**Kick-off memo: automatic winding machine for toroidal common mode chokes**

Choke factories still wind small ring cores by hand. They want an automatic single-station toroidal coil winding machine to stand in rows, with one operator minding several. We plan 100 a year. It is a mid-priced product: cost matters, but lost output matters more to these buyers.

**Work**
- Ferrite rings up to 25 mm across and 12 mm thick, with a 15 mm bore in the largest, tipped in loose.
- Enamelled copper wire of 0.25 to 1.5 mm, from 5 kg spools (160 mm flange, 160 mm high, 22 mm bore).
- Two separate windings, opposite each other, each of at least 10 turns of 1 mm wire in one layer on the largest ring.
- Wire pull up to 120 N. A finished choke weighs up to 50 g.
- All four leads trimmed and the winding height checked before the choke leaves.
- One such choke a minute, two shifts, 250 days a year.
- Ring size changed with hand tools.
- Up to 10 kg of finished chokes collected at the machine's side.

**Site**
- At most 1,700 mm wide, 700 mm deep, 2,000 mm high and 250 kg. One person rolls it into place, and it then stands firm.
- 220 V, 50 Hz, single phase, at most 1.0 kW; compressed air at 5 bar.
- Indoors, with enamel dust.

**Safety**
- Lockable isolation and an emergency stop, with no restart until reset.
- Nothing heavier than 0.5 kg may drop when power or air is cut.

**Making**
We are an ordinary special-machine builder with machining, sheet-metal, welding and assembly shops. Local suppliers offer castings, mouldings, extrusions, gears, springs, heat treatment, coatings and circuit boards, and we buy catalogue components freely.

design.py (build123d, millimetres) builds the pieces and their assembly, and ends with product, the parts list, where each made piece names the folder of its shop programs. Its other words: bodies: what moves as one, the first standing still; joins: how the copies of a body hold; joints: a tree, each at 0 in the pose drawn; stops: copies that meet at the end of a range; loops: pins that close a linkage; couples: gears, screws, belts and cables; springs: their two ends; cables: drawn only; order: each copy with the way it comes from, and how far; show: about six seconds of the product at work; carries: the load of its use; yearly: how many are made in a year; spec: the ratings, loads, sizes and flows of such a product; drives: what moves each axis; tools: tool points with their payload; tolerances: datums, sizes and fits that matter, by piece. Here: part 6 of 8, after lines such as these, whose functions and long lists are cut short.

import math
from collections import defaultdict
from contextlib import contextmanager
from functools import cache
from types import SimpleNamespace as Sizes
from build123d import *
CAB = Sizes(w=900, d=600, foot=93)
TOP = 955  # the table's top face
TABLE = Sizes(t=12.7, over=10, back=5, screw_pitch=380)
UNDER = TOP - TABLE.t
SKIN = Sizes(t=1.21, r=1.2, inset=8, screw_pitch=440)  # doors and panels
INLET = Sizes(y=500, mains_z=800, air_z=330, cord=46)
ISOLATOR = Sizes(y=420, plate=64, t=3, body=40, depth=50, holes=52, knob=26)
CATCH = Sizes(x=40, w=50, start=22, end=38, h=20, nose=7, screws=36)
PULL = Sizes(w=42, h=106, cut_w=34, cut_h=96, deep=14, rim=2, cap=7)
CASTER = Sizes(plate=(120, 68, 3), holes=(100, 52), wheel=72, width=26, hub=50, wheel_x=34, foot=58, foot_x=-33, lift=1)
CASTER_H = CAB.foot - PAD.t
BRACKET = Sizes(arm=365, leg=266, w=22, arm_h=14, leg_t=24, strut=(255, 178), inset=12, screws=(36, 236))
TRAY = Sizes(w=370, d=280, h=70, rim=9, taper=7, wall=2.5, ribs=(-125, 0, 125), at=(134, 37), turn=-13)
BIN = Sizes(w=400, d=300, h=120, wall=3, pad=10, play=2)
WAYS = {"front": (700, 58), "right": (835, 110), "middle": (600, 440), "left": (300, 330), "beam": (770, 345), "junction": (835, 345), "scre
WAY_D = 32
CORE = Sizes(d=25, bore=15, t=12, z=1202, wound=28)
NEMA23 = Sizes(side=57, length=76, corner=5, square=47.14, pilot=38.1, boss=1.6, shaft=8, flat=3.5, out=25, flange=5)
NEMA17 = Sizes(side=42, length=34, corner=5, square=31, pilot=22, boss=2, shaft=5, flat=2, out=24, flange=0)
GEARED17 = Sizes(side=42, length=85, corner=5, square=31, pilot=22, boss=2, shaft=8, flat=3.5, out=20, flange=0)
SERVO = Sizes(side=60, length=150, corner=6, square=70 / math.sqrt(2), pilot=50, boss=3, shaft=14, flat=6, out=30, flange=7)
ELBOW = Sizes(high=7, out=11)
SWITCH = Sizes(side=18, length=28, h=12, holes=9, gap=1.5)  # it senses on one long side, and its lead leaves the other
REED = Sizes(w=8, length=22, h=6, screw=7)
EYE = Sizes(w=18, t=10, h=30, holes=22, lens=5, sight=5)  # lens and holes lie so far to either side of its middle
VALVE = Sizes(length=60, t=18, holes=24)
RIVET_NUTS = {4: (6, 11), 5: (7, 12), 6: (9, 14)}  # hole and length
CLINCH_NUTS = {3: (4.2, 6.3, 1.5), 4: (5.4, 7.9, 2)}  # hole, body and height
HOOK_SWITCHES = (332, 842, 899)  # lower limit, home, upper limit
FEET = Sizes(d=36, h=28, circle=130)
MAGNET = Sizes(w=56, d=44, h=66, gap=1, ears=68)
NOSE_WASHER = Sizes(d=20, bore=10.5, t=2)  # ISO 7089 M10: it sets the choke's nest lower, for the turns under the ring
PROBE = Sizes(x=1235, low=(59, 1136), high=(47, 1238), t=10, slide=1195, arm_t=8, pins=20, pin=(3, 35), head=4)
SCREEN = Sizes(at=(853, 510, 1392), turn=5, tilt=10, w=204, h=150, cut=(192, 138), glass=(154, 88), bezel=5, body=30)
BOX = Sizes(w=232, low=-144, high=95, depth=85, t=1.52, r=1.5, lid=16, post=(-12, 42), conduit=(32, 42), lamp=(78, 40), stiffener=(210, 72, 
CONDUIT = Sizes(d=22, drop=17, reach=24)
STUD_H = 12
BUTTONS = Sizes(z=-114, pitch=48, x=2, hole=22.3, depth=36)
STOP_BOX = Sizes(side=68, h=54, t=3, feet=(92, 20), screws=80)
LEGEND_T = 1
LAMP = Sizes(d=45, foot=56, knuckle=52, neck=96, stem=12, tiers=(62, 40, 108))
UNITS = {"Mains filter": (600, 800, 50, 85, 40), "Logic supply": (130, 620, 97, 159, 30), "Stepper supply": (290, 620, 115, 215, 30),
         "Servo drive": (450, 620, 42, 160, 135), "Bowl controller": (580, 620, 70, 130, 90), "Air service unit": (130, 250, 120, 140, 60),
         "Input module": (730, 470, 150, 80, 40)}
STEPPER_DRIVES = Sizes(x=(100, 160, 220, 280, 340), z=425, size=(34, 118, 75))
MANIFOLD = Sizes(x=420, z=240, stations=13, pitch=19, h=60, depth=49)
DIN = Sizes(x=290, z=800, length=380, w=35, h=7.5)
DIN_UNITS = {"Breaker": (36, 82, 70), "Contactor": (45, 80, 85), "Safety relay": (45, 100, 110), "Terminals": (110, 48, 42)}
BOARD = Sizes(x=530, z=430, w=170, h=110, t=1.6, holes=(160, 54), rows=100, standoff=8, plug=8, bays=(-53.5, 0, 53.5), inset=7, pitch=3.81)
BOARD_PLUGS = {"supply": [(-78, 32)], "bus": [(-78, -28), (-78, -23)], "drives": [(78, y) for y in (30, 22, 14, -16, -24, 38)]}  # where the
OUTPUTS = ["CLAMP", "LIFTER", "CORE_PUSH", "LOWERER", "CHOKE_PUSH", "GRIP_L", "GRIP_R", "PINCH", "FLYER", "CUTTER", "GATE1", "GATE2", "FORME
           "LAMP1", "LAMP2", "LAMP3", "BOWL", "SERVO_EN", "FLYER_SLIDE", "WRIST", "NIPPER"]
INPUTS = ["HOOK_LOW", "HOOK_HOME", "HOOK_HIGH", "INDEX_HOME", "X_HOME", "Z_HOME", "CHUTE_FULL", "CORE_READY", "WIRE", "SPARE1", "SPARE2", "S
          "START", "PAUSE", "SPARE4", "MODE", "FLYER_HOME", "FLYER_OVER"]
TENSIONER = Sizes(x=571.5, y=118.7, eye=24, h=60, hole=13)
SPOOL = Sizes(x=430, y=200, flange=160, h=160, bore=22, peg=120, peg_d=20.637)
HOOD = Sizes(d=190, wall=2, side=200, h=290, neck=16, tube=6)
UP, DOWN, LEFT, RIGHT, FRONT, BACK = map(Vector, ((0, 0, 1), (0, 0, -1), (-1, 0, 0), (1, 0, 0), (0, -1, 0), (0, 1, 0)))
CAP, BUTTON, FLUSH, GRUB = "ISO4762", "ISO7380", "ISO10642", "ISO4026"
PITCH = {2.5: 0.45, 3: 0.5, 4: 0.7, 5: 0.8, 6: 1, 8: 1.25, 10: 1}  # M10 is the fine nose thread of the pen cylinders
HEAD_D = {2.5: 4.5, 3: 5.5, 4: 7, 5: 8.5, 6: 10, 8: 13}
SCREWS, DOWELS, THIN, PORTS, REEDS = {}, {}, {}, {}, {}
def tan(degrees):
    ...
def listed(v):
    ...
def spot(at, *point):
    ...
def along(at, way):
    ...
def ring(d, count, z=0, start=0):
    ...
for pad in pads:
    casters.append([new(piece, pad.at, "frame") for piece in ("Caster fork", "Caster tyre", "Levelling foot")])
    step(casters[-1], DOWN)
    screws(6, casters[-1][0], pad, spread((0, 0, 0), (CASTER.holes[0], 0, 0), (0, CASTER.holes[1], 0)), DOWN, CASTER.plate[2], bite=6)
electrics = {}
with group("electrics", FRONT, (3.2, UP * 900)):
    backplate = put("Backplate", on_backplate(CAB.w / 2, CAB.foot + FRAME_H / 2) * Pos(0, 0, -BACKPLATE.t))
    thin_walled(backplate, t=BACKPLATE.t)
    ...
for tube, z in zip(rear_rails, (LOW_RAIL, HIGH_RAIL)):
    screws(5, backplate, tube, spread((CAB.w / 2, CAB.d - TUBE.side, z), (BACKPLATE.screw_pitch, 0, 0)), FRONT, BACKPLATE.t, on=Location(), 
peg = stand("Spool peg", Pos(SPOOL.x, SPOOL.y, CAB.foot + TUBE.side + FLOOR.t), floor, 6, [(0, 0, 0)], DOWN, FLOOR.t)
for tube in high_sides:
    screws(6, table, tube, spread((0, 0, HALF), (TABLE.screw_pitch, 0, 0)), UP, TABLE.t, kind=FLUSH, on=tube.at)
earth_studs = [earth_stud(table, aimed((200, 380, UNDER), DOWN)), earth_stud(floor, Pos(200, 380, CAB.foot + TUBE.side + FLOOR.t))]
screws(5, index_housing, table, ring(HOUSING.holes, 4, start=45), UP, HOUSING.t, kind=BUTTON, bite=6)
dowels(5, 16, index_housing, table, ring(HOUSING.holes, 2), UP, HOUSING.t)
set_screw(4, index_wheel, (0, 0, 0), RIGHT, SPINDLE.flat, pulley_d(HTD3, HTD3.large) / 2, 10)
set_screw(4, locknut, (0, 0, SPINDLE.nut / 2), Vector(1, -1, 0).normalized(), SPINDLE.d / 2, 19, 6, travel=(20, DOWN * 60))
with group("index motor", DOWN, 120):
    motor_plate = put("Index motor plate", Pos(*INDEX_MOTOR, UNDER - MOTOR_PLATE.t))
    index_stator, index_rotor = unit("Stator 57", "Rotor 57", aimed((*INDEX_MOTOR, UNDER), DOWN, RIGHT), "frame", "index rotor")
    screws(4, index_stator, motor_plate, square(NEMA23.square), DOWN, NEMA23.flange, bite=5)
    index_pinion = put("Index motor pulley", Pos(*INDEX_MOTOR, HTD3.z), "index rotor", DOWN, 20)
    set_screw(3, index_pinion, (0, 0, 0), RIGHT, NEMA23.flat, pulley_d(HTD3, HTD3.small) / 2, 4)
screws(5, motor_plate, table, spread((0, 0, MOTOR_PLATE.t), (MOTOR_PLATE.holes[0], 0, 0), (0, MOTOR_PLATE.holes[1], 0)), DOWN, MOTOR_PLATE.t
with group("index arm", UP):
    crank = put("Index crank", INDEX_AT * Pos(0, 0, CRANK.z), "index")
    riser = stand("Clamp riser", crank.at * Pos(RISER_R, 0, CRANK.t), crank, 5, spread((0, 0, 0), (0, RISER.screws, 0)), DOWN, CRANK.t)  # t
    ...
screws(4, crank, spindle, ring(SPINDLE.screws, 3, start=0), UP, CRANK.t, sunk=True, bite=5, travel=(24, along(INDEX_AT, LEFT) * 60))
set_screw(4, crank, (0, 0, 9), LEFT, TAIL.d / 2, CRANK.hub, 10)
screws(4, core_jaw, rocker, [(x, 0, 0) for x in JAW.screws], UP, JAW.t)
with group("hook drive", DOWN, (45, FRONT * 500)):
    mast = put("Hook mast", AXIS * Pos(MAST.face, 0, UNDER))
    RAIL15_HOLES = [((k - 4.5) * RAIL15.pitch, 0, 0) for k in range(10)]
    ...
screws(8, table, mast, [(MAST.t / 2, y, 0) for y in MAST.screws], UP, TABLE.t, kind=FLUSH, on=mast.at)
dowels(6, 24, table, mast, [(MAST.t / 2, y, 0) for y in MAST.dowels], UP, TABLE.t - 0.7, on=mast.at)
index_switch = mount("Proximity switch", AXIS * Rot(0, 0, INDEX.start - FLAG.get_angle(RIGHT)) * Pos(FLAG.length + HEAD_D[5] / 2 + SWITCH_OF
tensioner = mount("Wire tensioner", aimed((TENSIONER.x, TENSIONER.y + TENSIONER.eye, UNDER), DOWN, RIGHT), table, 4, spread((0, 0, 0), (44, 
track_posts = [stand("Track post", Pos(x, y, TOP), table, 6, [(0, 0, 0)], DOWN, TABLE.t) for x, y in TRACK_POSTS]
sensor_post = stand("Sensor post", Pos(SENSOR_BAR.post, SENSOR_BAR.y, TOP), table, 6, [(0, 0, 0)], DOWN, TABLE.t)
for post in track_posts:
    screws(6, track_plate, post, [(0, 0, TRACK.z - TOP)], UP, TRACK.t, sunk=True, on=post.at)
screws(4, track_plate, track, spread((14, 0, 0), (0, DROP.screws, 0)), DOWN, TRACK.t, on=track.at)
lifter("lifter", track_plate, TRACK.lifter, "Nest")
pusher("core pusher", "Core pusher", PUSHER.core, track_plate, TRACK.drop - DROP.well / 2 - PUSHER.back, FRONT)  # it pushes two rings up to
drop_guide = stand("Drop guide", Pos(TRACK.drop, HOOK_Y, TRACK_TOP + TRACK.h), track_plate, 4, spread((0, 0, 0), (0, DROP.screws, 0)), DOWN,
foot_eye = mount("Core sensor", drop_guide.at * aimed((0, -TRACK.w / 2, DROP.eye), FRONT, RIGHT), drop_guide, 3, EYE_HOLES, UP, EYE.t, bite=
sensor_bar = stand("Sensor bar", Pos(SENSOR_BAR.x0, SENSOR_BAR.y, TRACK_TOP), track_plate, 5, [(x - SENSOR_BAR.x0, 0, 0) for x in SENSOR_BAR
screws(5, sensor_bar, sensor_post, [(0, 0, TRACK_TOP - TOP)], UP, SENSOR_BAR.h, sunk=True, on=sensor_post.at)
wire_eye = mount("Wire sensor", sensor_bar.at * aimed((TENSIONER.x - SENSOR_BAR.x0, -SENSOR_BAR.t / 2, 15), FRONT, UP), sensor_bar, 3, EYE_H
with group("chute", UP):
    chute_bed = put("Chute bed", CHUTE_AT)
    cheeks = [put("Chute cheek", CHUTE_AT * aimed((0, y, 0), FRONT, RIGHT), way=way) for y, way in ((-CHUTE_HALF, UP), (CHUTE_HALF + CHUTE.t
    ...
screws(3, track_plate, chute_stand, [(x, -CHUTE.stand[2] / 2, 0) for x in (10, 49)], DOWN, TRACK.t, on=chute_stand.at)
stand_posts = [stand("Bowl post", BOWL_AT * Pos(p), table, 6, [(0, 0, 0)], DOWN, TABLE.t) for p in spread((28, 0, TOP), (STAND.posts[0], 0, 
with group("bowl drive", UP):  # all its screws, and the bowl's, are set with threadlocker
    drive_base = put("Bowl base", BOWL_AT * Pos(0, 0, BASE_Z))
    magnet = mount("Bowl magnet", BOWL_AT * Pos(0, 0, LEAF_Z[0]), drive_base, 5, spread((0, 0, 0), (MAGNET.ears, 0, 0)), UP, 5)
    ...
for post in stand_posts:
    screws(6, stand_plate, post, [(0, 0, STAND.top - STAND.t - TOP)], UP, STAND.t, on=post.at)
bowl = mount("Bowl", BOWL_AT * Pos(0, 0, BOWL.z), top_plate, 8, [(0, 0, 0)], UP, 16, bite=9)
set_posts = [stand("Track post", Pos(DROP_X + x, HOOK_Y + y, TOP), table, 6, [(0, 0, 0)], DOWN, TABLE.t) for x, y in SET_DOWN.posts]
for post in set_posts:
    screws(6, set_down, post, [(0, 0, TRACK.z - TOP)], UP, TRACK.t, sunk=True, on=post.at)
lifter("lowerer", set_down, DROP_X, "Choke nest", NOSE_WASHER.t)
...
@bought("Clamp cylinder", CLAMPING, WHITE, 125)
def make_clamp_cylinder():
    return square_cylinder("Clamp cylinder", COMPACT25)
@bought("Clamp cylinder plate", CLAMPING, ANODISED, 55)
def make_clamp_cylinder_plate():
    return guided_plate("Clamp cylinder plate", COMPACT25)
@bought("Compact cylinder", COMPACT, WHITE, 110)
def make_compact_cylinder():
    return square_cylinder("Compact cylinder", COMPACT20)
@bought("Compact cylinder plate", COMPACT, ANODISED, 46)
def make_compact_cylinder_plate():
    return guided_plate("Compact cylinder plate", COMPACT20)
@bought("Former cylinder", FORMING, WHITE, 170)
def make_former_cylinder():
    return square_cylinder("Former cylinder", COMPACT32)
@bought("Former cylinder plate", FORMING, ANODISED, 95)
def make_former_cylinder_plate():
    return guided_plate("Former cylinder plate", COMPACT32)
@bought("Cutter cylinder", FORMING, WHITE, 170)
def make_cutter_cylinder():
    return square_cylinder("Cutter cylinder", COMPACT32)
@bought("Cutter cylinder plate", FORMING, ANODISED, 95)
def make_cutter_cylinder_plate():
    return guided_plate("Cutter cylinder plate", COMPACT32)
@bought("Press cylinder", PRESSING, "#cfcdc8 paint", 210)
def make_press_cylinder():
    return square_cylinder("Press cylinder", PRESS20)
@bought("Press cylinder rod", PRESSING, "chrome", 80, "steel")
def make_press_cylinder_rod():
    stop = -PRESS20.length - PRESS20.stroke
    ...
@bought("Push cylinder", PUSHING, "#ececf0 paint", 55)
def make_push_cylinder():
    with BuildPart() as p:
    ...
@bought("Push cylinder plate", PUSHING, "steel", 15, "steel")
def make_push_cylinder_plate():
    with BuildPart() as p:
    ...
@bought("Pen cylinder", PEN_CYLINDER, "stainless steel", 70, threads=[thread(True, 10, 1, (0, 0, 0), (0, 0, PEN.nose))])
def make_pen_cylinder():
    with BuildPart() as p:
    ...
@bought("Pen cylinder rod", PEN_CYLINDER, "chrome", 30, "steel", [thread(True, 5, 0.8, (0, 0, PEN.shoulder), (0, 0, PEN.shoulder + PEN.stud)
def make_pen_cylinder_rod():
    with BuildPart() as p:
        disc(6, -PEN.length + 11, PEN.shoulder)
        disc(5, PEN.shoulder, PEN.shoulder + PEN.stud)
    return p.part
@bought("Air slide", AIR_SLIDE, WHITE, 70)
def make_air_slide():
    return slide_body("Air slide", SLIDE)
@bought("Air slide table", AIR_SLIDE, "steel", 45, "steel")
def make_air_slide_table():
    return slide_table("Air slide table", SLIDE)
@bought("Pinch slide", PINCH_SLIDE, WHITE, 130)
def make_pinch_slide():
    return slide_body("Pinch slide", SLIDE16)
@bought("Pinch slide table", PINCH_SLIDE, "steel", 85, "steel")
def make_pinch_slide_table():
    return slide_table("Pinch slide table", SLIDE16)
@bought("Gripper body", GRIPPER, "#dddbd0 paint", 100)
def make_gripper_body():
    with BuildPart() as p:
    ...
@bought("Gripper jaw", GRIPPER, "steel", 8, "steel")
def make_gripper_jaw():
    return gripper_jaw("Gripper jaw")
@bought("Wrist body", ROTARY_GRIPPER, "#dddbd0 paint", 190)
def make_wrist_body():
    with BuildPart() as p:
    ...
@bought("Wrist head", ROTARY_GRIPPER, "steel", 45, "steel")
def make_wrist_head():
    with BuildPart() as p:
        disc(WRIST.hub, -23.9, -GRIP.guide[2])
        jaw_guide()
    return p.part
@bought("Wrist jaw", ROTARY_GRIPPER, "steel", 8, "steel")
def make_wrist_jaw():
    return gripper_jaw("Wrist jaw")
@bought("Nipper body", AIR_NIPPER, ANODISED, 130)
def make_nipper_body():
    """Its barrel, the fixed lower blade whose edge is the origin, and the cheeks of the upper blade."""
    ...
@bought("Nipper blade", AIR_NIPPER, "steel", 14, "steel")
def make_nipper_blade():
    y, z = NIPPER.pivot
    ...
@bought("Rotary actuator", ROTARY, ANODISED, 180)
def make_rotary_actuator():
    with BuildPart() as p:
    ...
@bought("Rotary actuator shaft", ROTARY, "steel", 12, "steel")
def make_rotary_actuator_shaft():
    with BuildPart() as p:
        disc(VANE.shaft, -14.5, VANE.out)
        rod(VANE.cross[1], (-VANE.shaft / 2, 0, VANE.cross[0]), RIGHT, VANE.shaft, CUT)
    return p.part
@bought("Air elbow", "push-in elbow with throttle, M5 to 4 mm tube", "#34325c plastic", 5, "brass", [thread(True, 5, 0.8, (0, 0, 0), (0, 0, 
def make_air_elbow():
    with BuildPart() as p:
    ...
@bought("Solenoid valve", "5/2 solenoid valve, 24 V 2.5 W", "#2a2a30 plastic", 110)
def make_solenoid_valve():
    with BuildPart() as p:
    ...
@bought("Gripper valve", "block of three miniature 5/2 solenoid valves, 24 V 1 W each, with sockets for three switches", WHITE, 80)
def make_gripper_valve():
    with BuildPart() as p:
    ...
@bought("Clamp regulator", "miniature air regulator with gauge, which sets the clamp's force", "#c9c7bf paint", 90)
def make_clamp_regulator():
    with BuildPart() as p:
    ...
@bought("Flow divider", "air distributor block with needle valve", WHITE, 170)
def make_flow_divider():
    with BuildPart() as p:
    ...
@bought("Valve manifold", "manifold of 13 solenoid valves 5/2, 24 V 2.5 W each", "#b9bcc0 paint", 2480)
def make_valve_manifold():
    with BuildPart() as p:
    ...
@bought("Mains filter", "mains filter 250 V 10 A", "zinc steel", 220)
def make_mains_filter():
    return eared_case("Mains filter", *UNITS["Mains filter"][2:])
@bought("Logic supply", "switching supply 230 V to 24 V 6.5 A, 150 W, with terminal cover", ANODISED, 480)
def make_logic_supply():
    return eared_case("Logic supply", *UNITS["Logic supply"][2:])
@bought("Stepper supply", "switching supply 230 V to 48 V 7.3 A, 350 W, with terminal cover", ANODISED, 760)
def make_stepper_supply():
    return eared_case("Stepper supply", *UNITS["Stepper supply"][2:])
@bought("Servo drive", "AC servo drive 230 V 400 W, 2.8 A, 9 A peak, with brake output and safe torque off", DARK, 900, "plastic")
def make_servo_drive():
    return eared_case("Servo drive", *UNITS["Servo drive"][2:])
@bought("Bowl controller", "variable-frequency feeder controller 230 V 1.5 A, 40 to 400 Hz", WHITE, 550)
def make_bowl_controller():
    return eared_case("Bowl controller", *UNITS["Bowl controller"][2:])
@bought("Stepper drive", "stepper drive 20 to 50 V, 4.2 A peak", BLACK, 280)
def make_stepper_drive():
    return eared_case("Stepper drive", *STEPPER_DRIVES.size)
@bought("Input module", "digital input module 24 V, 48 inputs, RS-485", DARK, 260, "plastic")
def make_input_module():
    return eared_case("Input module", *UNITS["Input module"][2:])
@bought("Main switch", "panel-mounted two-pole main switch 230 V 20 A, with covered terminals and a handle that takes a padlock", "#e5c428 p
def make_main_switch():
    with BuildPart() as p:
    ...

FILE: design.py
@bought("Air service unit", "shut-off, filter-regulator, pressure switch and 24 V dump valve, G1/4", WHITE, 750)
def make_air_service_unit():
    w, h, depth = UNITS["Air service unit"][2:]
    with BuildPart() as p:
        slab(30, h + 24, 0, 3)
        box(-w / 2, w / 2, 0, 40, 0, depth - 10)
        rod(38, (-25, 0, 28), FRONT, h / 2)
        rod(30, (-25, 40, 28), BACK, h / 2 - 40)
        rod(36, (-25, 20, depth - 10), UP, 10)
        screw_holes(p, "Air service unit")
    return p.part


@bought("DIN rail", "top-hat rail TS35 x 7.5, 380 long", "zinc steel", 130, "steel")
def make_din_rail():
    with BuildPart() as p:
        slab(DIN.length, 27, 0, DIN.h)
        slab(DIN.length, DIN.w, DIN.h - 1, DIN.h)
        slab(DIN.length, 25, 1, DIN.h, CUT)
        screw_holes(p, "DIN rail")
    return p.part


def din_case(piece):
    """A case whose foot snaps behind the lips of the TS35 rail."""
    w, h, depth = DIN_UNITS[piece]
    with BuildPart() as p:
        slab(w, h, -5, depth * 0.6)
        slab(w, h * 0.55, 0, depth)
        slab(w, DIN.w + 0.1, -1.05, 0, CUT)
        slab(w, DIN.w - 1, -5, 0, CUT)
    return p.part


@bought("Breaker", "two-pole circuit breaker 230 V C10", "#e8e8e4 plastic", 220, "plastic")
def make_breaker():
    return din_case("Breaker")


@bought("Contactor", "contactor 230 V 9 A, 24 V coil, with mirror contact", "#55585e plastic", 340, "plastic")
def make_contactor():
    return din_case("Contactor")


@bought("Safety relay", "emergency stop safety relay 24 V, two channels, monitored reset, four safety contacts and a signal contact", "#e5c428 plastic", 320, "plastic")
def make_safety_relay():
    return din_case("Safety relay")


@bought("Terminals", "row of 20 terminal blocks with earth terminals, 2.5 mm2", "#9a9da0 plastic", 190, "plastic")
def make_terminals():
    return din_case("Terminals")


@bought("Standoff", "hexagon spacer M3 x 8, male and female", "brass", 1.5, "brass", [thread(True, 3, 0.5, (0, 0, 0), (0, 0, -5))])
def make_standoff():
    with BuildPart() as p:
        with BuildSketch():
            RegularPolygon(2.75, 6, major_radius=False)
        extrude(amount=BOARD.standoff)
        disc(3, 2, BOARD.standoff, CUT)
        disc(3, -5, 0)
    return p.part


@bought("Cabinet fan", "fan 80 x 25, 24 V 2 W, with finger guard", DARK, 90, "plastic")
def make_cabinet_fan():
    with BuildPart() as p:
        slab(80, 80, 0, 25)
        disc(76, 0, 25, CUT)
        disc(34, 2, 25)
        with Locations((0, 0, 24)):
            with GridLocations(0, 9, 1, 8):
                Box(78, 2, 2)
        screw_holes(p, "Cabinet fan")
    return p.part


def bulkhead(bore):
    with BuildPart() as p:
        disc(16, -9, 0)
        with BuildSketch():
            RegularPolygon(10, 6, major_radius=False)
        extrude(amount=4)
        disc(18, 4, 18)
        disc(bore, -9, 18, CUT)
    return p.part


@bought("Mains gland", "cable gland M16 with strain relief", DARK, 8, "plastic", [thread(True, 16, 1.5, (0, 0, 0), (0, 0, -9))])
def make_mains_gland():
    return bulkhead(8.2)


@bought("Air inlet", "bulkhead push-in union M16, 8 mm tube", "nickel", 30, "brass", [thread(True, 16, 1.5, (0, 0, 0), (0, 0, -9))])
def make_air_inlet():
    return bulkhead(8.2)


@bought("Gland nut", "locknut M16 x 1.5", "nickel", 5, "brass", [thread(False, 16, 1.5, (0, 0, 0), (0, 0, 4))])
def make_gland_nut():
    with BuildPart() as p:
        with BuildSketch():
            RegularPolygon(10, 6, major_radius=False)
            Circle(8, mode=CUT)
        extrude(amount=4)
    return p.part


def snap_bush(d, t, bore, head, high, gap=0.0):
    """A bush that snaps into a hole of d in a wall of t."""
    r = d / 2 - 0.05
    with BuildPart() as p:
        with BuildSketch(Plane.XZ):
            outline((bore / 2, -t - 3), (r - 0.4, -t - 3), (r + 0.5, -t - 0.05 - gap), (r, -t - 0.05 - gap), (r, 0), (head / 2, 0), (head / 2, high, -0.5), (bore / 2, high))
        revolve(axis=Axis.Z)
    return p.part


@bought("Cable bush", "snap-in cable bush 32 mm", DARK, 4, "plastic")
def make_cable_bush():
    return snap_bush(WAY_D, TABLE.t, WAY_D - 3, WAY_D + 4, 1.5)


@bought("Wire eyelet", "snap-in wire eyelet 13 mm with a ceramic lining", "#e9a9a0 plastic", 2, "plastic")
def make_wire_eyelet():
    return snap_bush(TENSIONER.hole, TABLE.t, TENSIONER.hole - 3, TENSIONER.hole + 4, 1.5)


@bought("Cover grommet", "snap-in strain relief 12 mm", "#e8e8ea plastic", 3, "plastic")
def make_cover_grommet():
    return snap_bush(12, SKIN.t, 6.2, 17, 14, 0.3)


@bought("Conduit gland", "snap-in elbow fitting for 22 mm conduit", DARK, 22, "plastic")
def make_conduit_gland():
    with BuildPart() as p:
        add(snap_bush(WAY_D - 4, BOX.t, CONDUIT.d + 0.5, 32, 4))
        disc(30, 3, CONDUIT.drop + 15)
        rod(28, (0, 0, CONDUIT.drop), RIGHT, CONDUIT.reach)
        disc(CONDUIT.d + 0.5, 0, CONDUIT.drop + 12, CUT)
        rod(CONDUIT.d + 0.5, (0, 0, CONDUIT.drop), RIGHT, CONDUIT.reach, CUT)
    return p.part


@bought("Earth stud", "earthing weld stud M6 with its ring terminal, toothed lock washer and nut", "copper", 6, "steel")
def make_earth_stud():
    with BuildPart() as p:
        disc(14, 0, 1.5)  # the welded flange
        disc(11, 0, 7)
        disc(6, 0, STUD_H)
    return p.part


@bought("Proximity switch", "side-sensing inductive proximity switch, 5 mm range, 24 V NPN", "#d8c64a plastic", 35, "plastic")
def make_proximity_switch():
    return bar("Proximity switch", -SWITCH.side / 2, SWITCH.side / 2, -SWITCH.length / 2, SWITCH.length / 2, 0, SWITCH.h)


@bought("Position switch", "two-point magnetic switch for air units, 24 V NPN", DARK, 3, "plastic")
def make_position_switch():
    return bar("Position switch", -REED.length / 2, REED.length / 2, -REED.w / 2, REED.w / 2, 0, REED.h)


def eye(piece):
    with BuildPart() as p:
        with BuildSketch():
            RectangleRounded(EYE.w, EYE.h, 2)
        extrude(amount=EYE.t)
        rod(6, (EYE.lens, 0, EYE.t), UP, 1.5)
        screw_holes(p, piece)
    return p.part


@bought("Core sensor", "photoelectric sensor 24 V NPN with red light", "#ef6a6a plastic", 12, "plastic")
def make_core_sensor():
    """It looks through a hole in what it is screwed to."""
    return eye("Core sensor")


@bought("Wire sensor", "small-spot laser sensor 24 V NPN with red light", "#ef6a6a plastic", 12, "plastic")
def make_wire_sensor():
    """It looks forward at the wire that rises from the table, and reports a break."""
    return eye("Wire sensor")


@bought("Fibre sensor", "miniature photoelectric sensor M4, 24 V NPN", "nickel", 4, "brass", [thread(True, 4, 0.7, (0, 0, 0), (0, 0, -8))])
def make_fibre_sensor():
    with BuildPart() as p:
        disc(4, -8, 0)
        disc(7, 0, 10)
    return p.part


@bought("Test probe", "spring switch probe with a flat 4 mm head, in a 3 mm receptacle with press ring", "gold", 2, "brass")
def make_test_probe():
    """Its contact closes when the head is pushed up by a winding of the right height, and not by the bare ring."""
    d, length = PROBE.pin
    with BuildPart() as p:
        disc(d, 4, length - 10)
        disc(d / 2, 0, length)
        disc(PROBE.head, length - 1.5, length)
    return p.part


@bought("Winding tester", "two-channel contact test module 24 V, for switch probes", "#c9aea6 plastic", 45, "plastic")
def make_winding_tester():
    with BuildPart() as p:
        box(-16, 18, -35, 35, 0, 14)
        box(-5, -3, -18, -6, 12, 14, CUT)  # its lamp's window
        box(-11, -10, -35, 35, 13.3, 14, CUT)  # the seam of its lid
        screw_holes(p, "Winding tester")
    return p.part


@bought("Probe terminals", "terminal block, six ways", "#e8e8ec plastic", 60, "plastic")
def make_probe_terminals():
    with BuildPart() as p:
        slab(10, 70, 0, 6)
        box(-9, 9, -25, 25, 0, 36)
        for y in (-17, 0, 17):
            for z in (12, 27):
                rod(7, (-9, y, z), RIGHT, 5, CUT)
        screw_holes(p, "Probe terminals")
    return p.part


@bought("Junction box", "sensor and valve junction box 24 V, sixteen ways, with a trunk lead for its inputs and one for its outputs", "#8f8f8a plastic", 140, "plastic")
def make_junction_box():
    with BuildPart() as p:
        slab(20, 74, 0, 3)
        box(-12, 50, -24, 24, 0, 28)
        screw_holes(p, "Junction box")
    return p.part


@bought("Bowl magnet", "feeder electromagnet 230 V 60 W", "#7a4a22 paint", 1100, "steel")
def make_bowl_magnet():
    with BuildPart() as p:
        slab(MAGNET.ears + 14, 20, 0, 5)
        slab(MAGNET.w, MAGNET.d - 14, 0, MAGNET.h)
        slab(MAGNET.w - 14, MAGNET.d + 8, 14, MAGNET.h - 8)
        screw_holes(p, "Bowl magnet")
    return p.part


@bought("Rubber foot", "rubber mount 36 x 28, M6 stud and thread", "black rubber", 45, "steel", [thread(True, 6, 1, (0, 0, FEET.h), (0, 0, FEET.h + 10))])
def make_rubber_foot():
    with BuildPart() as p:
        disc(FEET.d, 0, FEET.h)
        disc(6, FEET.h, FEET.h + 10)
        screw_holes(p, "Rubber foot")
    return p.part


HMI = "7 inch touch screen 24 V 7 W"


@bought("Touch screen", HMI, "#35363d plastic", 520, "plastic")
def make_touch_screen():
    with BuildPart() as p:
        with BuildSketch():
            RectangleRounded(SCREEN.w, SCREEN.h, 4)
        extrude(amount=SCREEN.bezel)
        chamfer(p.edges().group_by(Axis.Z)[-1], 1.5)
        slab(SCREEN.cut[0] - 1, SCREEN.cut[1] - 1, -SCREEN.body, 0)
        with Locations((0, 7, SCREEN.bezel)):
            Box(*SCREEN.glass, 4, mode=CUT)
        for y in (17, 5, -7):  # status lights
            rod(4, (SCREEN.w / 2 - 14, y, SCREEN.bezel), UP, 0.5)
        screw_holes(p, "Touch screen")
    return p.part


@bought("Screen glass", HMI, "#57585c plastic", 60, "glass")
def make_screen_glass():
    with BuildPart() as p:
        with Locations((0, 7, SCREEN.bezel - 1.5)):
            Box(*SCREEN.glass, 1)
    return p.part


BARREL = [thread(True, 22, 1, (0, 0, 0), (0, 0, -16))]


def operator(*head):
    """A 22 mm operator: its contacts, its barrel, and a head of the given section on the legend plate."""
    with BuildPart() as p:
        with BuildSketch(Plane.XZ):
            outline((0, -BUTTONS.depth), (10, -BUTTONS.depth), (10, -16), (11, -16), (11, LEGEND_T), (14.5, LEGEND_T), *head)
        revolve(axis=Axis.Z)
    return p.part


PUSH_HEAD = ((14.5, 11, -1), (12, 11), (12, 9), (11, 9), (11, 12, 1), (0, 12))


@bought("Start button", "22 mm push button, green", "#2e7d58 plastic", 20, "plastic", BARREL)
def make_start_button():
    return operator(*PUSH_HEAD)


@bought("Pause button", "22 mm push button, amber", "#d79a32 plastic", 20, "plastic", BARREL)
def make_pause_button():
    return operator(*PUSH_HEAD)


@bought("Reset button", "22 mm push button, white", "#dededa plastic", 20, "plastic", BARREL)
def make_reset_button():
    return operator(*PUSH_HEAD)


@bought("Selector", "22 mm selector switch, two positions", "#1c1c20 plastic", 24, "plastic", BARREL)
def make_selector():
    with BuildPart() as p:
        add(operator((14.5, 11, -1), (0, 11)))
        with Locations(Pos(0, 0, 11) * Rot(0, 0, 45)):
            Box(6, 26, 13, align=ON_BASE)
    return p.part


@bought("Stop button", "22 mm emergency stop button, 40 mm mushroom, two NC contacts", "#b5233a plastic", 35, "plastic", BARREL)
def make_stop_button():
    return operator((14.5, 12), (11, 12), (11, 20), (20, 20), (20, 32, 5), (0, 33))


@bought("Stop box", "yellow enclosure for one 22 mm operator, with feet", "#e5c428 plastic", 90, "plastic")
def make_stop_box():
    inside = STOP_BOX.side - 2 * STOP_BOX.t
    with BuildPart() as p:
        slab(*STOP_BOX.feet, 0, STOP_BOX.t)
        slab(STOP_BOX.side, STOP_BOX.side, 0, STOP_BOX.h)
        slab(inside, inside, 0, STOP_BOX.h - STOP_BOX.t, CUT)
        disc(BUTTONS.hole, STOP_BOX.h - STOP_BOX.t, STOP_BOX.h, CUT)
        screw_holes(p, "Stop box")
    return p.part


@bought("Legend plate", "legend holder for 22 mm operators", "#2a2a2e plastic", 2, "plastic")
def make_legend_plate():
    with BuildPart() as p:
        with BuildSketch():
            outline((-15, -15, 14), (15, -15, 14), (15, 30, 1), (-15, 30, 1))
            Circle(BUTTONS.hole / 2, mode=CUT)
            with Locations((0, 22)):
                Rectangle(23, 9, mode=CUT)
        extrude(amount=LEGEND_T)
    return p.part


@bought("Button nut", "fixing nut M22 x 1", "#3a3c42 plastic", 3, "plastic", [thread(False, 22, 1, (0, 0, 0), (0, 0, -6))])
def make_button_nut():
    with BuildPart() as p:
        disc(29, -6, 0)
        disc(22, -6, 0, CUT)
    return p.part


TOWER = "three-colour signal lamp with folding foot, 24 V 3 W"
LAMP_STEM = LAMP.neck - LAMP.knuckle + sum(LAMP.tiers) - 20


@bought("Lamp foot", TOWER, "#e4e1dc plastic", 60, "plastic")
def make_lamp_foot():
    with BuildPart() as p:
        disc(LAMP.foot, 0, 5)
        disc(22, 5, LAMP.knuckle - 10)
        rod(42, (0, -11, LAMP.knuckle), BACK, 22)
        screw_holes(p, "Lamp foot")
    return p.part


@bought("Lamp body", TOWER, "#e4e1dc plastic", 50, "plastic")
def make_lamp_body():
    with BuildPart() as p:
        disc(20, 15, LAMP.neck - LAMP.knuckle)
        disc(LAMP.stem, LAMP.neck - LAMP.knuckle, LAMP_STEM)
        disc(LAMP.d, LAMP.neck - LAMP.knuckle - 3, LAMP.neck - LAMP.knuckle)
        with Locations(Rot(-SCREEN.tilt, 0, 0)):
            rod(42, (0, -11, 0), BACK, 22, CUT)
    return p.part


def lens(tier, d, crown=0):
    low = LAMP.neck - LAMP.knuckle + sum(LAMP.tiers[:tier])
    high = low + LAMP.tiers[tier]
    with BuildPart() as p:
        with BuildSketch(Plane.XZ):
            outline((0, low), (d / 2, low, -(d - LAMP.d) / 2 - 0.5), (d / 2, high, crown or -0.5), (0, high))
        revolve(axis=Axis.Z)
        disc(LAMP.stem, 0, LAMP_STEM, CUT)
    return p.part


@bought("Lamp clear lens", TOWER, "#e9e6e0 plastic", 40, "plastic")
def make_lamp_clear_lens():
    return lens(0, LAMP.d)


@bought("Lamp yellow lens", TOWER, "#f2ee2a plastic", 30, "plastic")
def make_lamp_yellow_lens():
    return lens(1, LAMP.d + 3)


@bought("Lamp top lens", TOWER, "#fbe9d2 plastic", 70, "plastic")
def make_lamp_top_lens():
    return lens(2, LAMP.d + 17, 14)


# ================================================================ Bought pieces: cabinet fittings and work

LEVELLING = "72 mm caster with levelling foot"
AXLE_Z = CASTER.lift + CASTER.wheel / 2 - CASTER_H


@bought("Caster fork", LEVELLING, "#7d7f7e paint", 620, "steel")
def make_caster_fork():
    w, d, t = CASTER.plate
    side, x = CASTER.width / 2 + 1, CASTER.wheel_x
    with BuildPart() as p:
        slab(w, d, -t, 0)
        for y in (-side - 3, side):
            with BuildSketch(Plane.XZ.offset(-y)):
                outline((-22, -t), (x + 4, -t), (x + 14, AXLE_Z - 14, 12), (x - 14, AXLE_Z - 14, 10), (-22, -38))
            extrude(amount=-3)
        with BuildSketch(Plane.XZ):
            outline((-52, -t), (-20, -t), (-20, -38), (-44, -38))
        extrude(amount=side + 3, both=True)
        rod(CASTER.hub, (x, -CASTER.width / 2, AXLE_Z), BACK, CASTER.width)
        rod(14, (x, -side - 7, AXLE_Z), BACK, 2 * side + 14)
        rod(12, (CASTER.foot_x, 0, -10), DOWN, 30, CUT)
        screw_holes(p, "Caster fork")
    return p.part


@bought("Caster tyre", LEVELLING, "#6e1420 plastic", 70, "plastic")
def make_caster_tyre():
    with BuildPart() as p:
        rod(CASTER.wheel, (CASTER.wheel_x, -CASTER.width / 2, AXLE_Z), BACK, CASTER.width)
        fillet(p.edges().filter_by(GeomType.CIRCLE), 5)
        rod(CASTER.hub, (CASTER.wheel_x, -CASTER.width / 2, AXLE_Z), BACK, CASTER.width, CUT)
    return p.part


@bought("Levelling foot", LEVELLING, "chrome", 230, "steel")
def make_levelling_foot():
    r = CASTER.foot / 2
    with BuildPart() as p:
        with BuildSketch(Plane.XZ.shift_origin((CASTER.foot_x, 0, -CASTER_H))):
            outline((0, 0), (r, 0), (r, 8, 3), (r - 7, 12), (r - 8, 18, 3), (14, 22), (13, 28, 2), (9.5, 30), (9.5, 40), (6, 40), (6, CASTER_H - 10), (0, CASTER_H - 10))
        revolve(axis=Axis((CASTER.foot_x, 0, 0), UP))
    return p.part

@bought("Shelf bracket", "folding shelf bracket 365 mm, locked open", "#7f7e78 paint", 750, "steel")
def make_shelf_bracket():
    (reach, drop), half = BRACKET.strut, BRACKET.w / 2
    with BuildPart() as p:
        box(0, BRACKET.arm, -half, half, -BRACKET.arm_h, 0)
        box(0, BRACKET.leg_t, -half, half, -BRACKET.leg, 0)
        box(3, BRACKET.leg_t, 2.5 - half, half - 2.5, -BRACKET.leg, -BRACKET.arm_h, CUT)
        with BuildSketch(Plane.XZ):
            outline((2, -drop - 26), (reach + 22, -BRACKET.arm_h + 2), (reach - 16, -BRACKET.arm_h + 2), (2, -drop))
            with Locations((132, -78)):  # the release lever
                SlotOverall(40, 18, rotation=15)
                SlotOverall(30, 8, rotation=15, mode=CUT)
        extrude(amount=half - 2.5, both=True)
        screw_holes(p, "Shelf bracket")
    return p.part


FLUSH_PULL = "snap-in recessed door pull 42 x 106"


@bought("Door pull", FLUSH_PULL, "#a9abad plastic", 22, "plastic")
def make_door_pull():
    w, h = PULL.cut_w - 0.1, PULL.cut_h - 0.1
    with BuildPart() as p:
        slab(PULL.w - 4, PULL.h - 2 * PULL.cap, 0, PULL.rim)
        slab(w, h, -PULL.deep, 0)
        with BuildSketch(Plane.XZ):  # barbs
            for side in (-1, 1):
                outline((side * w / 2, -SKIN.t - 0.05), (side * (w / 2 + 0.55), -SKIN.t - 0.05), (side * w / 2, -6))
        extrude(amount=15, both=True)
        box(-w / 2 + 1.5, w / 2 - 1.5, -h / 2 + 4, h / 2 - 4, 1.5 - PULL.deep, 0, CUT)
        box(-w / 2 + 1.5, w / 2 - 12, -h / 2 + 4, h / 2 - 4, 0, PULL.rim, CUT)
    return p.part


@bought("Pull cap", FLUSH_PULL, "#6b6d70 plastic", 2, "plastic")
def make_pull_cap():
    with BuildPart() as p:
        box(-PULL.w / 2, PULL.w / 2, PULL.h / 2 - PULL.cap, PULL.h / 2, 0, PULL.rim + 1)
        chamfer(p.edges().group_by(Axis.Z)[-1], 0.8)
    return p.part


@bought("Door catch", "magnetic door catch 40 N with safety switch, two contacts", DARK, 45, "plastic")
def make_door_catch():
    """Its nose reaches under the door's flange to the flat of the skin."""
    with BuildPart() as p:
        box(-CATCH.w / 2, CATCH.w / 2, -CATCH.end, -CATCH.start, 0, CATCH.h)
        box(-CATCH.w / 2, CATCH.w / 2, -CATCH.start, -SKIN.t, CATCH.nose, CATCH.h)
        screw_holes(p, "Door catch")
    return p.part


@bought("Tray", "parts tray 370 x 280 x 70", "#3a5ff0 plastic", 380, "PP", prop=True)
def make_tray():
    w, d = TRAY.w - 2 * TRAY.rim, TRAY.d - 2 * TRAY.rim
    with BuildPart() as p:
        for inset, low, mode in ((0, 0, Mode.ADD), (TRAY.wall, TRAY.wall, CUT)):
            for z, less in ((low, TRAY.taper + inset), (TRAY.h, inset)):
                with BuildSketch(Plane.XY.offset(z)):
                    RectangleRounded(w - 2 * less, d - 2 * less, 12 - inset)
            loft(mode=mode)
            if mode == Mode.ADD:
                with BuildSketch(Plane.XY.offset(TRAY.h)):
                    RectangleRounded(TRAY.w, TRAY.d, 14)
                extrude(amount=-12)
                for x in TRAY.ribs:
                    box(x - 2, x + 2, -d / 2 - 3, d / 2 + 3, 4, TRAY.h - 6)
                for y in (-70, 70):
                    box(-w / 2 - 3, w / 2 + 3, y - 2, y + 2, 4, TRAY.h - 6)
    return p.part


@bought("Choke bin", "stacking container 400 x 300 x 120", "#8f8f8a plastic", 900, "PP")
def make_choke_bin():
    with BuildPart() as p:
        slab(BIN.w, BIN.d, 0, BIN.h)
        slab(BIN.w - 2 * BIN.wall, BIN.d - 2 * BIN.wall, BIN.wall, BIN.h, CUT)
    return p.part


@bought("Bin pad", "polyethylene foam pad 390 x 290 x 10", "black rubber", 34, "rubber")
def make_bin_pad():
    with BuildPart() as p:
        slab(BIN.w - 2 * (BIN.wall + BIN.play), BIN.d - 2 * (BIN.wall + BIN.play), 0, BIN.pad)
    return p.part


@bought("Wire spool", "spool of enamelled copper wire, 5 kg", "copper", 5300, "copper", prop=True)
def make_wire_spool():
    with BuildPart() as p:
        disc(SPOOL.flange - 24, 0, SPOOL.h)
        for z in (0, SPOOL.h - 12):
            disc(SPOOL.flange, z, z + 12)
        disc(SPOOL.bore, 0, SPOOL.h, CUT)
    return p.part


@bought("Spool hood", "wire take-off hood for 160 mm spools, with a socket for the guide tube", "#e8e8ea plastic", 290, "PP")
def make_spool_hood():
    """With its tube it keeps the wire, and a broken end, from the terminals."""
    r, neck = HOOD.d / 2, HOOD.neck / 2
    with BuildPart() as p:
        with BuildSketch(Plane.XZ):
            outline((r - HOOD.wall, 0), (r, 0), (r, HOOD.side), (neck, HOOD.h - 15), (neck, HOOD.h), (HOOD.tube / 2 + 0.1, HOOD.h), (HOOD.tube / 2 + 0.1, HOOD.h - 15), (r - HOOD.wall, HOOD.side - 1))
        revolve(axis=Axis.Z)
    return p.part


@bought("Wire tensioner", "felt wire tensioner with ceramic eyelets", "#8f8f8a plastic", 70, "plastic")
def make_wire_tensioner():
    with BuildPart() as p:
        slab(56, 20, 0, 4)
        box(-15, 15, -10, 10, 0, TENSIONER.h)
        box(-15, 15, -10, TENSIONER.eye + 12, 34, TENSIONER.h)
        rod(10, (0, TENSIONER.eye, 34), UP, TENSIONER.h, CUT)
        screw_holes(p, "Wire tensioner")
    return p.part


@bought("Ring core", "ferrite ring core 25 x 15 x 12", "#3f8f5a paint", 18, "ferrite", prop=True)
def make_ring_core():
    with BuildPart() as p:
        disc(CORE.d, 0, CORE.t)
        disc(CORE.bore, 0, CORE.t, CUT)
        fillet(p.edges().filter_by(GeomType.CIRCLE), 1)
    return p.part


def make_nut():
    with BuildPart() as p:
        with BuildSketch():
            RegularPolygon(3.5, 6, major_radius=False)
            Circle(2, mode=CUT)
        extrude(amount=3.2)
    return p.part


def make_rivet_nut(d):
    hole, length = RIVET_NUTS[d]
    return sleeve(hole, d, -length, 0)


def make_clinch_nut(d):
    hole, body, high = CLINCH_NUTS[d]
    with BuildPart() as p:
        disc(body, 0, high)
        disc(hole, -0.9, 0)
        disc(d, -0.9, high, CUT)
    return p.part


@cache
def make_dowel(piece):
    return post(piece, *DOWELS[piece])


def make_nose_washer():
    return sleeve(NOSE_WASHER.d, NOSE_WASHER.bore, 0, NOSE_WASHER.t)

PIECES["Nose washer"] = {"bought": "ISO7089 M10", "finish": "zinc steel"}
PIECES["Nut M4"] = {"bought": "ISO4032 M4", "finish": "zinc steel"}
for d, (hole, length) in RIVET_NUTS.items():
    bought(f"Rivet nut M{d}", f"knurled blind rivet nut M{d}, thin head", "zinc steel", round(7.85e-3 * math.pi / 4 * (hole ** 2 - d ** 2) * length, 1), "steel", [thread(False, d, PITCH[d], (0, 0, 0), (0, 0, -length))])
for d in CLINCH_NUTS:
    PIECES[f"Clinch nut M{d}"] = {"bought": f"CLINCH M{d}", "finish": "zinc steel"}
for d, length in DOWELS.values():
    PIECES[f"Dowel {d}x{length}"] = {"bought": f"ISO2338 {d}x{length}", "finish": "steel"}


@cache
def make_screw(piece):
    """A standard screw; its origin is the face that bears, or the top of a flush head or set screw."""
    kind, d, length = SCREWS[piece]
    r, head, tip = d / 2, HEAD_D[d] / 2, -min(0.12 * d, 0.6)
    section, top, key = {CAP: ([(r, 0), (head, 0), (head, d, -0.1 * d)], d, 0.8 * d),
                         BUTTON: ([(r, 0), (0.95 * d, 0), (0.95 * d, 0.08 * d), (0.8 * d, 0.33 * d), (0.42 * d, 0.55 * d)], 0.55 * d, 0.62 * d),
                         FLUSH: ([(r, -0.62 * d), (1.12 * d, 0)], 0, 0.62 * d), GRUB: ([(r, 0)], 0, 0.5 * d)}[kind]
    with BuildPart() as p:
        with BuildSketch(Plane.XZ):
            outline((0, -length), (r, -length, tip), *section, (0, top))
        revolve(axis=Axis.Z)
        with BuildSketch(Plane.XY.offset(top)):
            RegularPolygon(key / 2, 6, major_radius=False)
        extrude(amount=-0.45 * d, mode=CUT)
    return p.part


for piece, (kind, d, length) in SCREWS.items():
    PIECES[piece] = {"bought": f"{kind} M{d}x{length}", "finish": BLUED if kind in (CAP, GRUB) else "zinc steel"}


# ================================================================ Cables, air tubes and the wire

CABLES, USED = [], defaultdict(int)
LEAD_BLACK, LEAD_GREY, EARTH, PALE, PINK, ENAMEL = "black rubber", "#b9b9b6 plastic", "#9fbf2a plastic", "#e6e3de plastic", "#f3cfc6 plastic", "copper"
DROP_Y = 400  # the harness hangs in this plane, in front of the drives
SLOTS = [Vector(), *ring(11, 6), *ring(21, 12, start=15)]  # places side by side in a cable bush
BELOW = {"front": [(540, 130, 850), (500, 385, 800)], "right": [(540, 110, 830), (480, 385, 780)], "middle": [(600, 390, 810)], "left": [],
         "beam": [(560, DROP_Y, 800)], "junction": [(700, DROP_Y, 700)], "screen": [(760, DROP_Y, 700)]}


def slot(key):
    USED[key] += 1
    return USED[key] - 1


def on(body, *points, held=0, bend=None):
    return [Sizes(body=body, point=Vector(p), held=held, bend=bend) for p in points]


def outlet(copy, point, way, run=20, held=0):
    """Where a lead leaves a piece, and the corner where it first turns; a fitting holds so much of it straight."""
    start = spot(copy.at, *point)
    return on(copy.body, start, held=held) + on(copy.body, start + along(copy.at, way) * (run + held))


def cable(d, finish, start, *rest, bend=60):
    """From one outlet to another, round the corners between; the span from one body to the next hangs free."""
    *middle, end = rest
    stops = [*start, *(s for item in middle for s in (item if isinstance(item, list) else on("frame", item))), *end[::-1]]
    runs = [b.point - a.point for a, b in zip(stops, stops[1:])]
    need = [0, *(tan(a.get_angle(b) / 2) + 1e-3 for a, b in zip(runs, runs[1:])), 0]
    free = [run.length - a.held - b.held for run, a, b in zip(runs, stops, stops[1:])]
    through = [[stops[0].body, stops[0].point, runs[0]]]
    for k in range(1, len(runs)):
        reach = need[k] * min(stops[k].bend or bend, *(free[i] / (need[i] + need[i + 1]) for i in (k - 1, k)))
        for i, side in ((k - 1, -1), (k, 1)):
            point = stops[k].point + runs[i].normalized() * reach * side
            if stops[i].body == stops[i + 1].body and (point - through[-1][1]).length > 1:
                through.append([stops[k].body, point, runs[i]])
    if (stops[-1].point - through[-1][1]).length < 1:
        through.pop()
    through.append([stops[-1].body, stops[-1].point, runs[-1]])
    CABLES.append({"d": d, "finish": finish, "through": [[body, listed(point), listed(way.normalized())] for body, point, way in through]})


def down(way, above=40):
    """Through the next free place in one of the table's bushes."""
    shift, (x, y) = SLOTS[slot(way)], WAYS[way]
    return on("frame", *(Vector(p) + shift for p in ((x, y, TOP + above), (x, y, UNDER - 70), *BELOW[way])))


def facing(copy, point, plane):
    """A terminal on the backplate, whose lead comes forward to the plane."""
    return outlet(copy, point, UP, spot(copy.at, *point).Y - plane)


def terminal(copy, plane=DROP_Y):
    """The next free terminal of a drive or supply; when its strip is full, the next socket above it."""
    w, h, depth = STEPPER_DRIVES.size if copy.piece == "Stepper drive" else UNITS[copy.piece][2:]
    row, place = divmod(slot(copy.name), (w - 3) // 9)
    return facing(copy, (8 - w / 2 + 9 * place, 7 - h / 2 + 20 * row, depth - 10 * row), plane)


def din_terminal(copy, side, plane=DROP_Y):
    """The next free terminal on the upper (1) or lower (-1) shoulder of a unit on the rail."""
    w, h, depth = DIN_UNITS[copy.piece]
    return facing(copy, (6 - w / 2 + 9 * slot((copy.name, side)), side * 0.4 * h, 0.6 * depth), plane)


def board_plug(name, plane=DROP_Y):
    """The next free way of one of the board's rows of plugs."""
    return facing(board, (*BOARD_PLUGS[name][slot(name)], BOARD.t + BOARD.plug), plane)


def board_way(signal, plane=DROP_Y):
    """A signal's way on the output or input plugs; the other cores of a lead fan out from there."""
    signals, rails, side = (OUTPUTS, 1, 1) if signal in OUTPUTS else (INPUTS, 2, -1)
    bay, way = divmod(signals.index(signal), 8)
    ways = len(signals[8 * bay:8 * bay + 8]) + rails
    return facing(board, (BOARD.bays[bay] + (way - (ways - 1) / 2) * BOARD.pitch, side * (BOARD.h / 2 - BOARD.inset), BOARD.t + BOARD.plug), plane)


def manifold_port():
    station, port = divmod(slot("manifold"), 2)
    return facing(manifold, ((station - (MANIFOLD.stations - 1) / 2) * MANIFOLD.pitch, -20 + 14 * port, MANIFOLD.depth), DROP_Y + 20 - 10 * port)


def elbow(name, k, run=22):
    body, places = PORTS[name]
    return outlet(Sizes(at=places[k], body=body), (ELBOW.out - 4, 0, ELBOW.high), RIGHT, run, held=4)


def switch_lead(name, run=14):
    return outlet(REEDS[name], (REED.length / 2, 0, REED.h / 2), RIGHT, run)


def junction_socket():
    """The next free socket in the junction box's underside."""
    row, place = divmod(slot("sockets"), 3)
    return outlet(junction, (18 * row, 14 * (place - 1), 28), UP, 14 + 4 * row)


def valve_port(valve, port, run=25):
    point, way = {"air": ((-2, VALVE.t / 2, 9), BACK), "coil": ((19, 11, 13), BACK), 0: ((-4, 0, VALVE.t), UP), 1: ((3, 0, VALVE.t), UP)}[port]
    return outlet(valve, point, way, run)


def beside(k, *points, gap=(3, -4, 2)):
    """The same corners for the k-th of the tubes that are tied together."""
    return on("frame", *(Vector(p) + Vector(gap) * k for p in points))


# ---- Mains, earth and the supplies
filter_unit, logic, motor_supply, servo_drive, bowl_control, air_service, input_module = (electrics[piece] for piece in UNITS)
breaker, *contactors, safety_relay, terminals = on_rail
cable(8, LEAD_BLACK, on("frame", (-INLET.cord, CAB.d, 4), (-INLET.cord, INLET.y, 4)), (-INLET.cord, INLET.y, INLET.mains_z), (80, INLET.y, INLET.mains_z), outlet(isolator, (-10, 0, -ISOLATOR.depth), DOWN, 31), bend=25)
cable(6, LEAD_GREY, outlet(isolator, (10, 10, -ISOLATOR.depth), DOWN, 30), din_terminal(breaker, 1, 410), bend=25)
cable(6, LEAD_GREY, din_terminal(breaker, -1), terminal(filter_unit))
cable(6, LEAD_GREY, terminal(filter_unit, 458), din_terminal(terminals, 1, 458))
cable(6, LEAD_GREY, din_terminal(terminals, -1, 420), (300, 420, 600), terminal(logic, 480))
cable(6, LEAD_GREY, din_terminal(terminals, 1, 410), din_terminal(contactors[0], 1, 410))
cable(6, LEAD_GREY, din_terminal(contactors[0], -1, 420), din_terminal(contactors[1], 1, 420))
for load in (motor_supply, servo_drive, bowl_control):
    cable(6, LEAD_GREY, din_terminal(contactors[1], -1, 390), terminal(load, 390))
for stud in earth_studs:
    slack = on(stud.body, spot(stud.at, 0, 0, 70) - Vector(0, 0, 90)) + on("frame", (stud.at.position.X, 190, 720), (stud.at.position.X, 380, 740)) if stud.body != "frame" else []
    cable(3, EARTH, outlet(stud, (0, 0, STUD_H), UP, 58), slack, din_terminal(terminals, -1, 380))
for stud, run, way in zip(panel_studs, (40, 40, 12), ([], [(760, 375, 720)], [on("frame", (43, CAB.d - 20, 668), (43, 372, 690), bend=12)])):
    cable(3, EARTH, outlet(stud, (0, 0, STUD_H), UP, run), *way, din_terminal(terminals, -1, 372))
cable(4, LEAD_GREY, outlet(catches[-1], (-12, -CATCH.end, 10), FRONT, 25), outlet(catches[1], (10, -CATCH.end, 10), FRONT, 25))
cable(4, LEAD_GREY, outlet(catches[1], (-10, -CATCH.end, 10), FRONT, 40), (230, 200, 850), din_terminal(safety_relay, 1, 400))
cable(5, LEAD_GREY, terminal(logic, 470), board_plug("supply", 470))
cable(4, LEAD_GREY, terminal(logic, 420), din_terminal(safety_relay, -1, 420))
for contactor in contactors:
    cable(4, LEAD_GREY, din_terminal(safety_relay, 1, 425), din_terminal(contactor, 1, 425))
cable(4, LEAD_GREY, din_terminal(safety_relay, 1, 385), board_way("STOPPED", 385))
cable(4, LEAD_GREY, din_terminal(safety_relay, 1, 375), terminal(servo_drive, 375))
cable(5, LEAD_GREY, terminal(input_module, 450), board_plug("bus", 450))
cable(4, LEAD_BLACK, outlet(fan, (0, -40, 12), FRONT, 20), (75, 300, 820), terminal(logic))

# ---- Drives and motors
index_drive, x_drive, z_drive, feed_drive, belt_drive = stepper_drives
for stepper_drive in stepper_drives:
    cable(4, LEAD_GREY, terminal(motor_supply, 455), terminal(stepper_drive, 455))
    cable(4, LEAD_GREY, terminal(stepper_drive, 440), board_plug("drives", 440))
cable(5, LEAD_GREY, terminal(servo_drive), board_plug("drives"))
cable(4, LEAD_GREY, terminal(bowl_control, 445), board_way("BOWL", 445))
cable(7, "#d9731a plastic", outlet(servo, (0, SERVO.side / 2, -30), BACK, 120), terminal(servo_drive, 380))
cable(5, LEAD_BLACK, outlet(servo, (0, SERVO.side / 2, 20 - SERVO.length), BACK, 100), terminal(servo_drive, 380))
cable(4, LEAD_GREY, terminal(logic, 395), terminal(servo_drive, 395))
for signal in ("SERVO_EN", "SERVO_ALARM"):
    cable(4, LEAD_GREY, terminal(servo_drive, 395), board_way(signal, 395))
cable(5, LEAD_BLACK, outlet(index_stator, (0, NEMA23.side / 2, -50), BACK, 60), down("left"), terminal(index_drive))
cable(5, LEAD_BLACK, outlet(x_stator, (NEMA23.side / 2, 0, -60), RIGHT, 80), down("middle", 90), terminal(x_drive))
cable(4, LEAD_GREY, outlet(z_stator, (0, -NEMA17.side / 2, -20), FRONT, 42), (612, 490, 1440), (612, 490, 1300), down("middle", 90), terminal(z_drive), bend=30)
cable(5, LEAD_BLACK, outlet(feed_motor, (-GEARED17.side / 2, 0, -50), LEFT, 40), (640, 36, 1075), (655, 34, 1010), down("front"), terminal(feed_drive))
cable(4, LEAD_BLACK, outlet(belt_stator, (-NEMA17.side / 2, 0, -29), LEFT, 65), (1100, 322, 1004), (880, 322, 1030), down("beam", 75), terminal(belt_drive))
cable(6, LEAD_BLACK, outlet(bowl_gland, (0, 0, -56), UP, 30, held=70), (185, 262, 1090), (120, 250, 1020), (170, 255, 975), (260, 300, 1000), down("left"), terminal(bowl_control))

# ---- Sensors
for switch, z, signal in zip(hook_switches, HOOK_SWITCHES, ("HOOK_LOW", "HOOK_HOME", "HOOK_HIGH")):
    cable(4, LEAD_BLACK, outlet(switch, (SWITCH.side / 2, 0, 7), RIGHT, 16), (643, 313, z + 45 * (1 if z < 500 else -1)), board_way(signal))
cable(4, LEAD_BLACK, outlet(index_switch, (SWITCH.side / 2, 0, 7), RIGHT, 16), (700, 335, 985), down("beam"), board_way("INDEX_HOME"))
cable(4, LEAD_BLACK, outlet(x_switch, (SWITCH.side / 2, 0, 7), RIGHT, 36), (670, 400, 1415), (640, 450, 1412), (625, 455, 1200), down("middle", 90), board_way("X_HOME"))
cable(4, LEAD_GREY, outlet(z_switch, (-SWITCH.side / 2, 0, 7), LEFT, 115), (560, 490, 1450), (575, 490, 1300), down("middle", 90), board_way("Z_HOME"), bend=30)
cable(4, LEAD_BLACK, outlet(top_eye, (-EYE.w / 2, 0, 5), LEFT, 55), (208, 245, 1070), (255, 300, 1005), down("left"), board_way("CHUTE_FULL"))
cable(4, LEAD_BLACK, outlet(foot_eye, (EYE.w / 2, 0, 5), RIGHT, 14), (420, 195, 1144), (400, 132, 1120), (475, 128, 1040), (400, 185, 962), (300, 215, 985), down("left"), board_way("CORE_READY"))
cable(4, LEAD_BLACK, outlet(wire_eye, (-EYE.w / 2, 0, 5), LEFT, 30), (620, 48, 1030), (665, 36, 992), down("front"), board_way("WIRE"))
cable(4, LEAD_BLACK, outlet(exit_eye, (0, 0, 10), UP, 16), (1383, 328, 1186), (1376, 335, 1008), (1305, 290, 1008), outlet(junction, (38, -24, 16), FRONT, 30))
cable(4, LEAD_GREY, outlet(tester, (0, -35, 7), FRONT, 127), outlet(junction, (18, 24, 16), BACK, 32))
cable(3, LEAD_GREY, outlet(tester, (12, 35, 7), BACK, 16), outlet(probe_block, (0, 25, 20), BACK, 14))
for k, pin in enumerate(probes):  # a two-core lead for each switch probe: out and back
    cable(3, LEAD_GREY, outlet(pin, (0, 0, 0), DOWN, 45), outlet(probe_block, (9, 17, 18 + 10 * k), RIGHT, 50))
cable(10, LEAD_BLACK, outlet(junction, (-12, -10, 16), LEFT, 70), (1060, 225, 984), (900, 235, 1000), (860, 300, 1005), down("junction", 50), terminal(input_module))
USED["junction"] = 7  # the second trunk lies in the bush's outer ring of places
cable(6, LEAD_BLACK, outlet(junction, (-12, 2, 16), LEFT, 70), (1060, 213, 984), (905, 223, 1000), (870, 300, 1005), down("junction", 50), board_way("FORMER"))

# ---- The position switches of the air units
UNDER_DECK = 1012
for name, *way in (("gate 1", (779, 153, UNDER_DECK), (812, 205, UNDER_DECK)), ("gate 2", (850, 153, UNDER_DECK), (880, 200, UNDER_DECK)), ("former", (1016, 150, UNDER_DECK), (1040, 195, UNDER_DECK))):
    cable(3, LEAD_BLACK, switch_lead(name, 19), *way, (1150, 200, 978), junction_socket())
cable(3, LEAD_BLACK, switch_lead("comb", 22), (878, 296, 1110), (878, 316, UNDER_DECK + 20), (900, 300, 1005), (950, 250, 1005), (1150, 210, 978), junction_socket())
cable(3, LEAD_BLACK, switch_lead("press", 22), (1197, 215, 1060), (1197, 146, 1050), (1197, 146, 985), junction_socket())
cable(3, LEAD_BLACK, switch_lead("probes", 80), (1200, 166, 1066), (1200, 140, 1046), (1200, 142, 982), junction_socket())
for sensor in belt_eyes:
    x = sensor.at.position.X
    cable(3, LEAD_BLACK, outlet(sensor, (0, 0, 10), UP, 20), (x, 314, 1000), (x, 270, 992), (1225, 240, 976), junction_socket())
for name, *way in (("lifter up", (400, 300, 1000)), ("lifter down", (400, 310, 985)), ("core pusher", (262, 235, 1020), (262, 300, 1005))):
    cable(3, LEAD_BLACK, switch_lead(name), *way, down("left"), terminal(input_module))
for name, *way in (("lowerer up", (726, 322, 1045)), ("lowerer down", (726, 322, 1000)), ("choke pusher", (640, 232, 1010), (680, 240, 990), (680, 325, 990)), ("nipper", (722, 340, 1210), (740, 345, 1150))):
    cable(3, LEAD_BLACK, switch_lead(name), *way, down("beam"), terminal(input_module))
for name, *way in (("pinch", (738, 62, 1240), (738, 52, 1150), (640, 42, 1095), (636, 42, 1015)), ("cutter", (660, 165, 1270), (726, 80, 1268), (742, 50, 1150), (640, 38, 1095), (640, 38, 1015)),
                   ("flyer slide", (570, 90, 1130), (606, 46, 1080), (606, 44, 1015))):
    cable(3, LEAD_BLACK, switch_lead(name), *way, down("front"), terminal(input_module))
cable(3, LEAD_BLACK, switch_lead("flyer", 30), (590, 62, 1136), (618, 56, 1080), (618, 56, 1015), down("front"), board_way("FLYER_OVER"))
cable(3, LEAD_BLACK, switch_lead("clamp", 110), (545, 199, 975), (690, 199, 985), (742, 130, 1000), (742, 66, 1010), down("front"), terminal(input_module))
for k, name in enumerate(("left gripper", "right gripper", "wrist")):
    cable(3, LEAD_BLACK, switch_lead(name, 16), on("Z", (530, 234 - 4 * k, 1326)), outlet(gripper_valve, (6 * k - 6, 0, 24), UP, 14))

# ---- Screen box: its leads share one conduit
CONDUIT_WAY = [(1020, 495, 1140), (1078, 440, 1000), (940, 420, 1045)]
conduit_end = outlet(conduit_gland, (CONDUIT.reach - 8, 0, CONDUIT.drop), RIGHT, 36, held=8)
cable(CONDUIT.d, LEAD_BLACK, conduit_end, *CONDUIT_WAY, on("frame", (*WAYS["screen"], UNDER), (*WAYS["screen"], 1045)), bend=150)
in_box = [(outlet(screen, (-30, -30, -SCREEN.body), DOWN, 30), board_plug("bus")), (outlet(lamp[0], (0, 0, 0), DOWN, 60), board_way("LAMP2"))]
for button, signal in zip(buttons, ("START", "PAUSE", None, "MODE", None)):  # the reset and stop buttons go to the safety relay
    start = outlet(button, (0, 0, -BUTTONS.depth), DOWN, 28)
    in_box.append((start + on("frame", spot(button.at, 11 if button in buttons[3:] else 0, 85, -64)), board_way(signal) if signal else din_terminal(safety_relay, -1)))
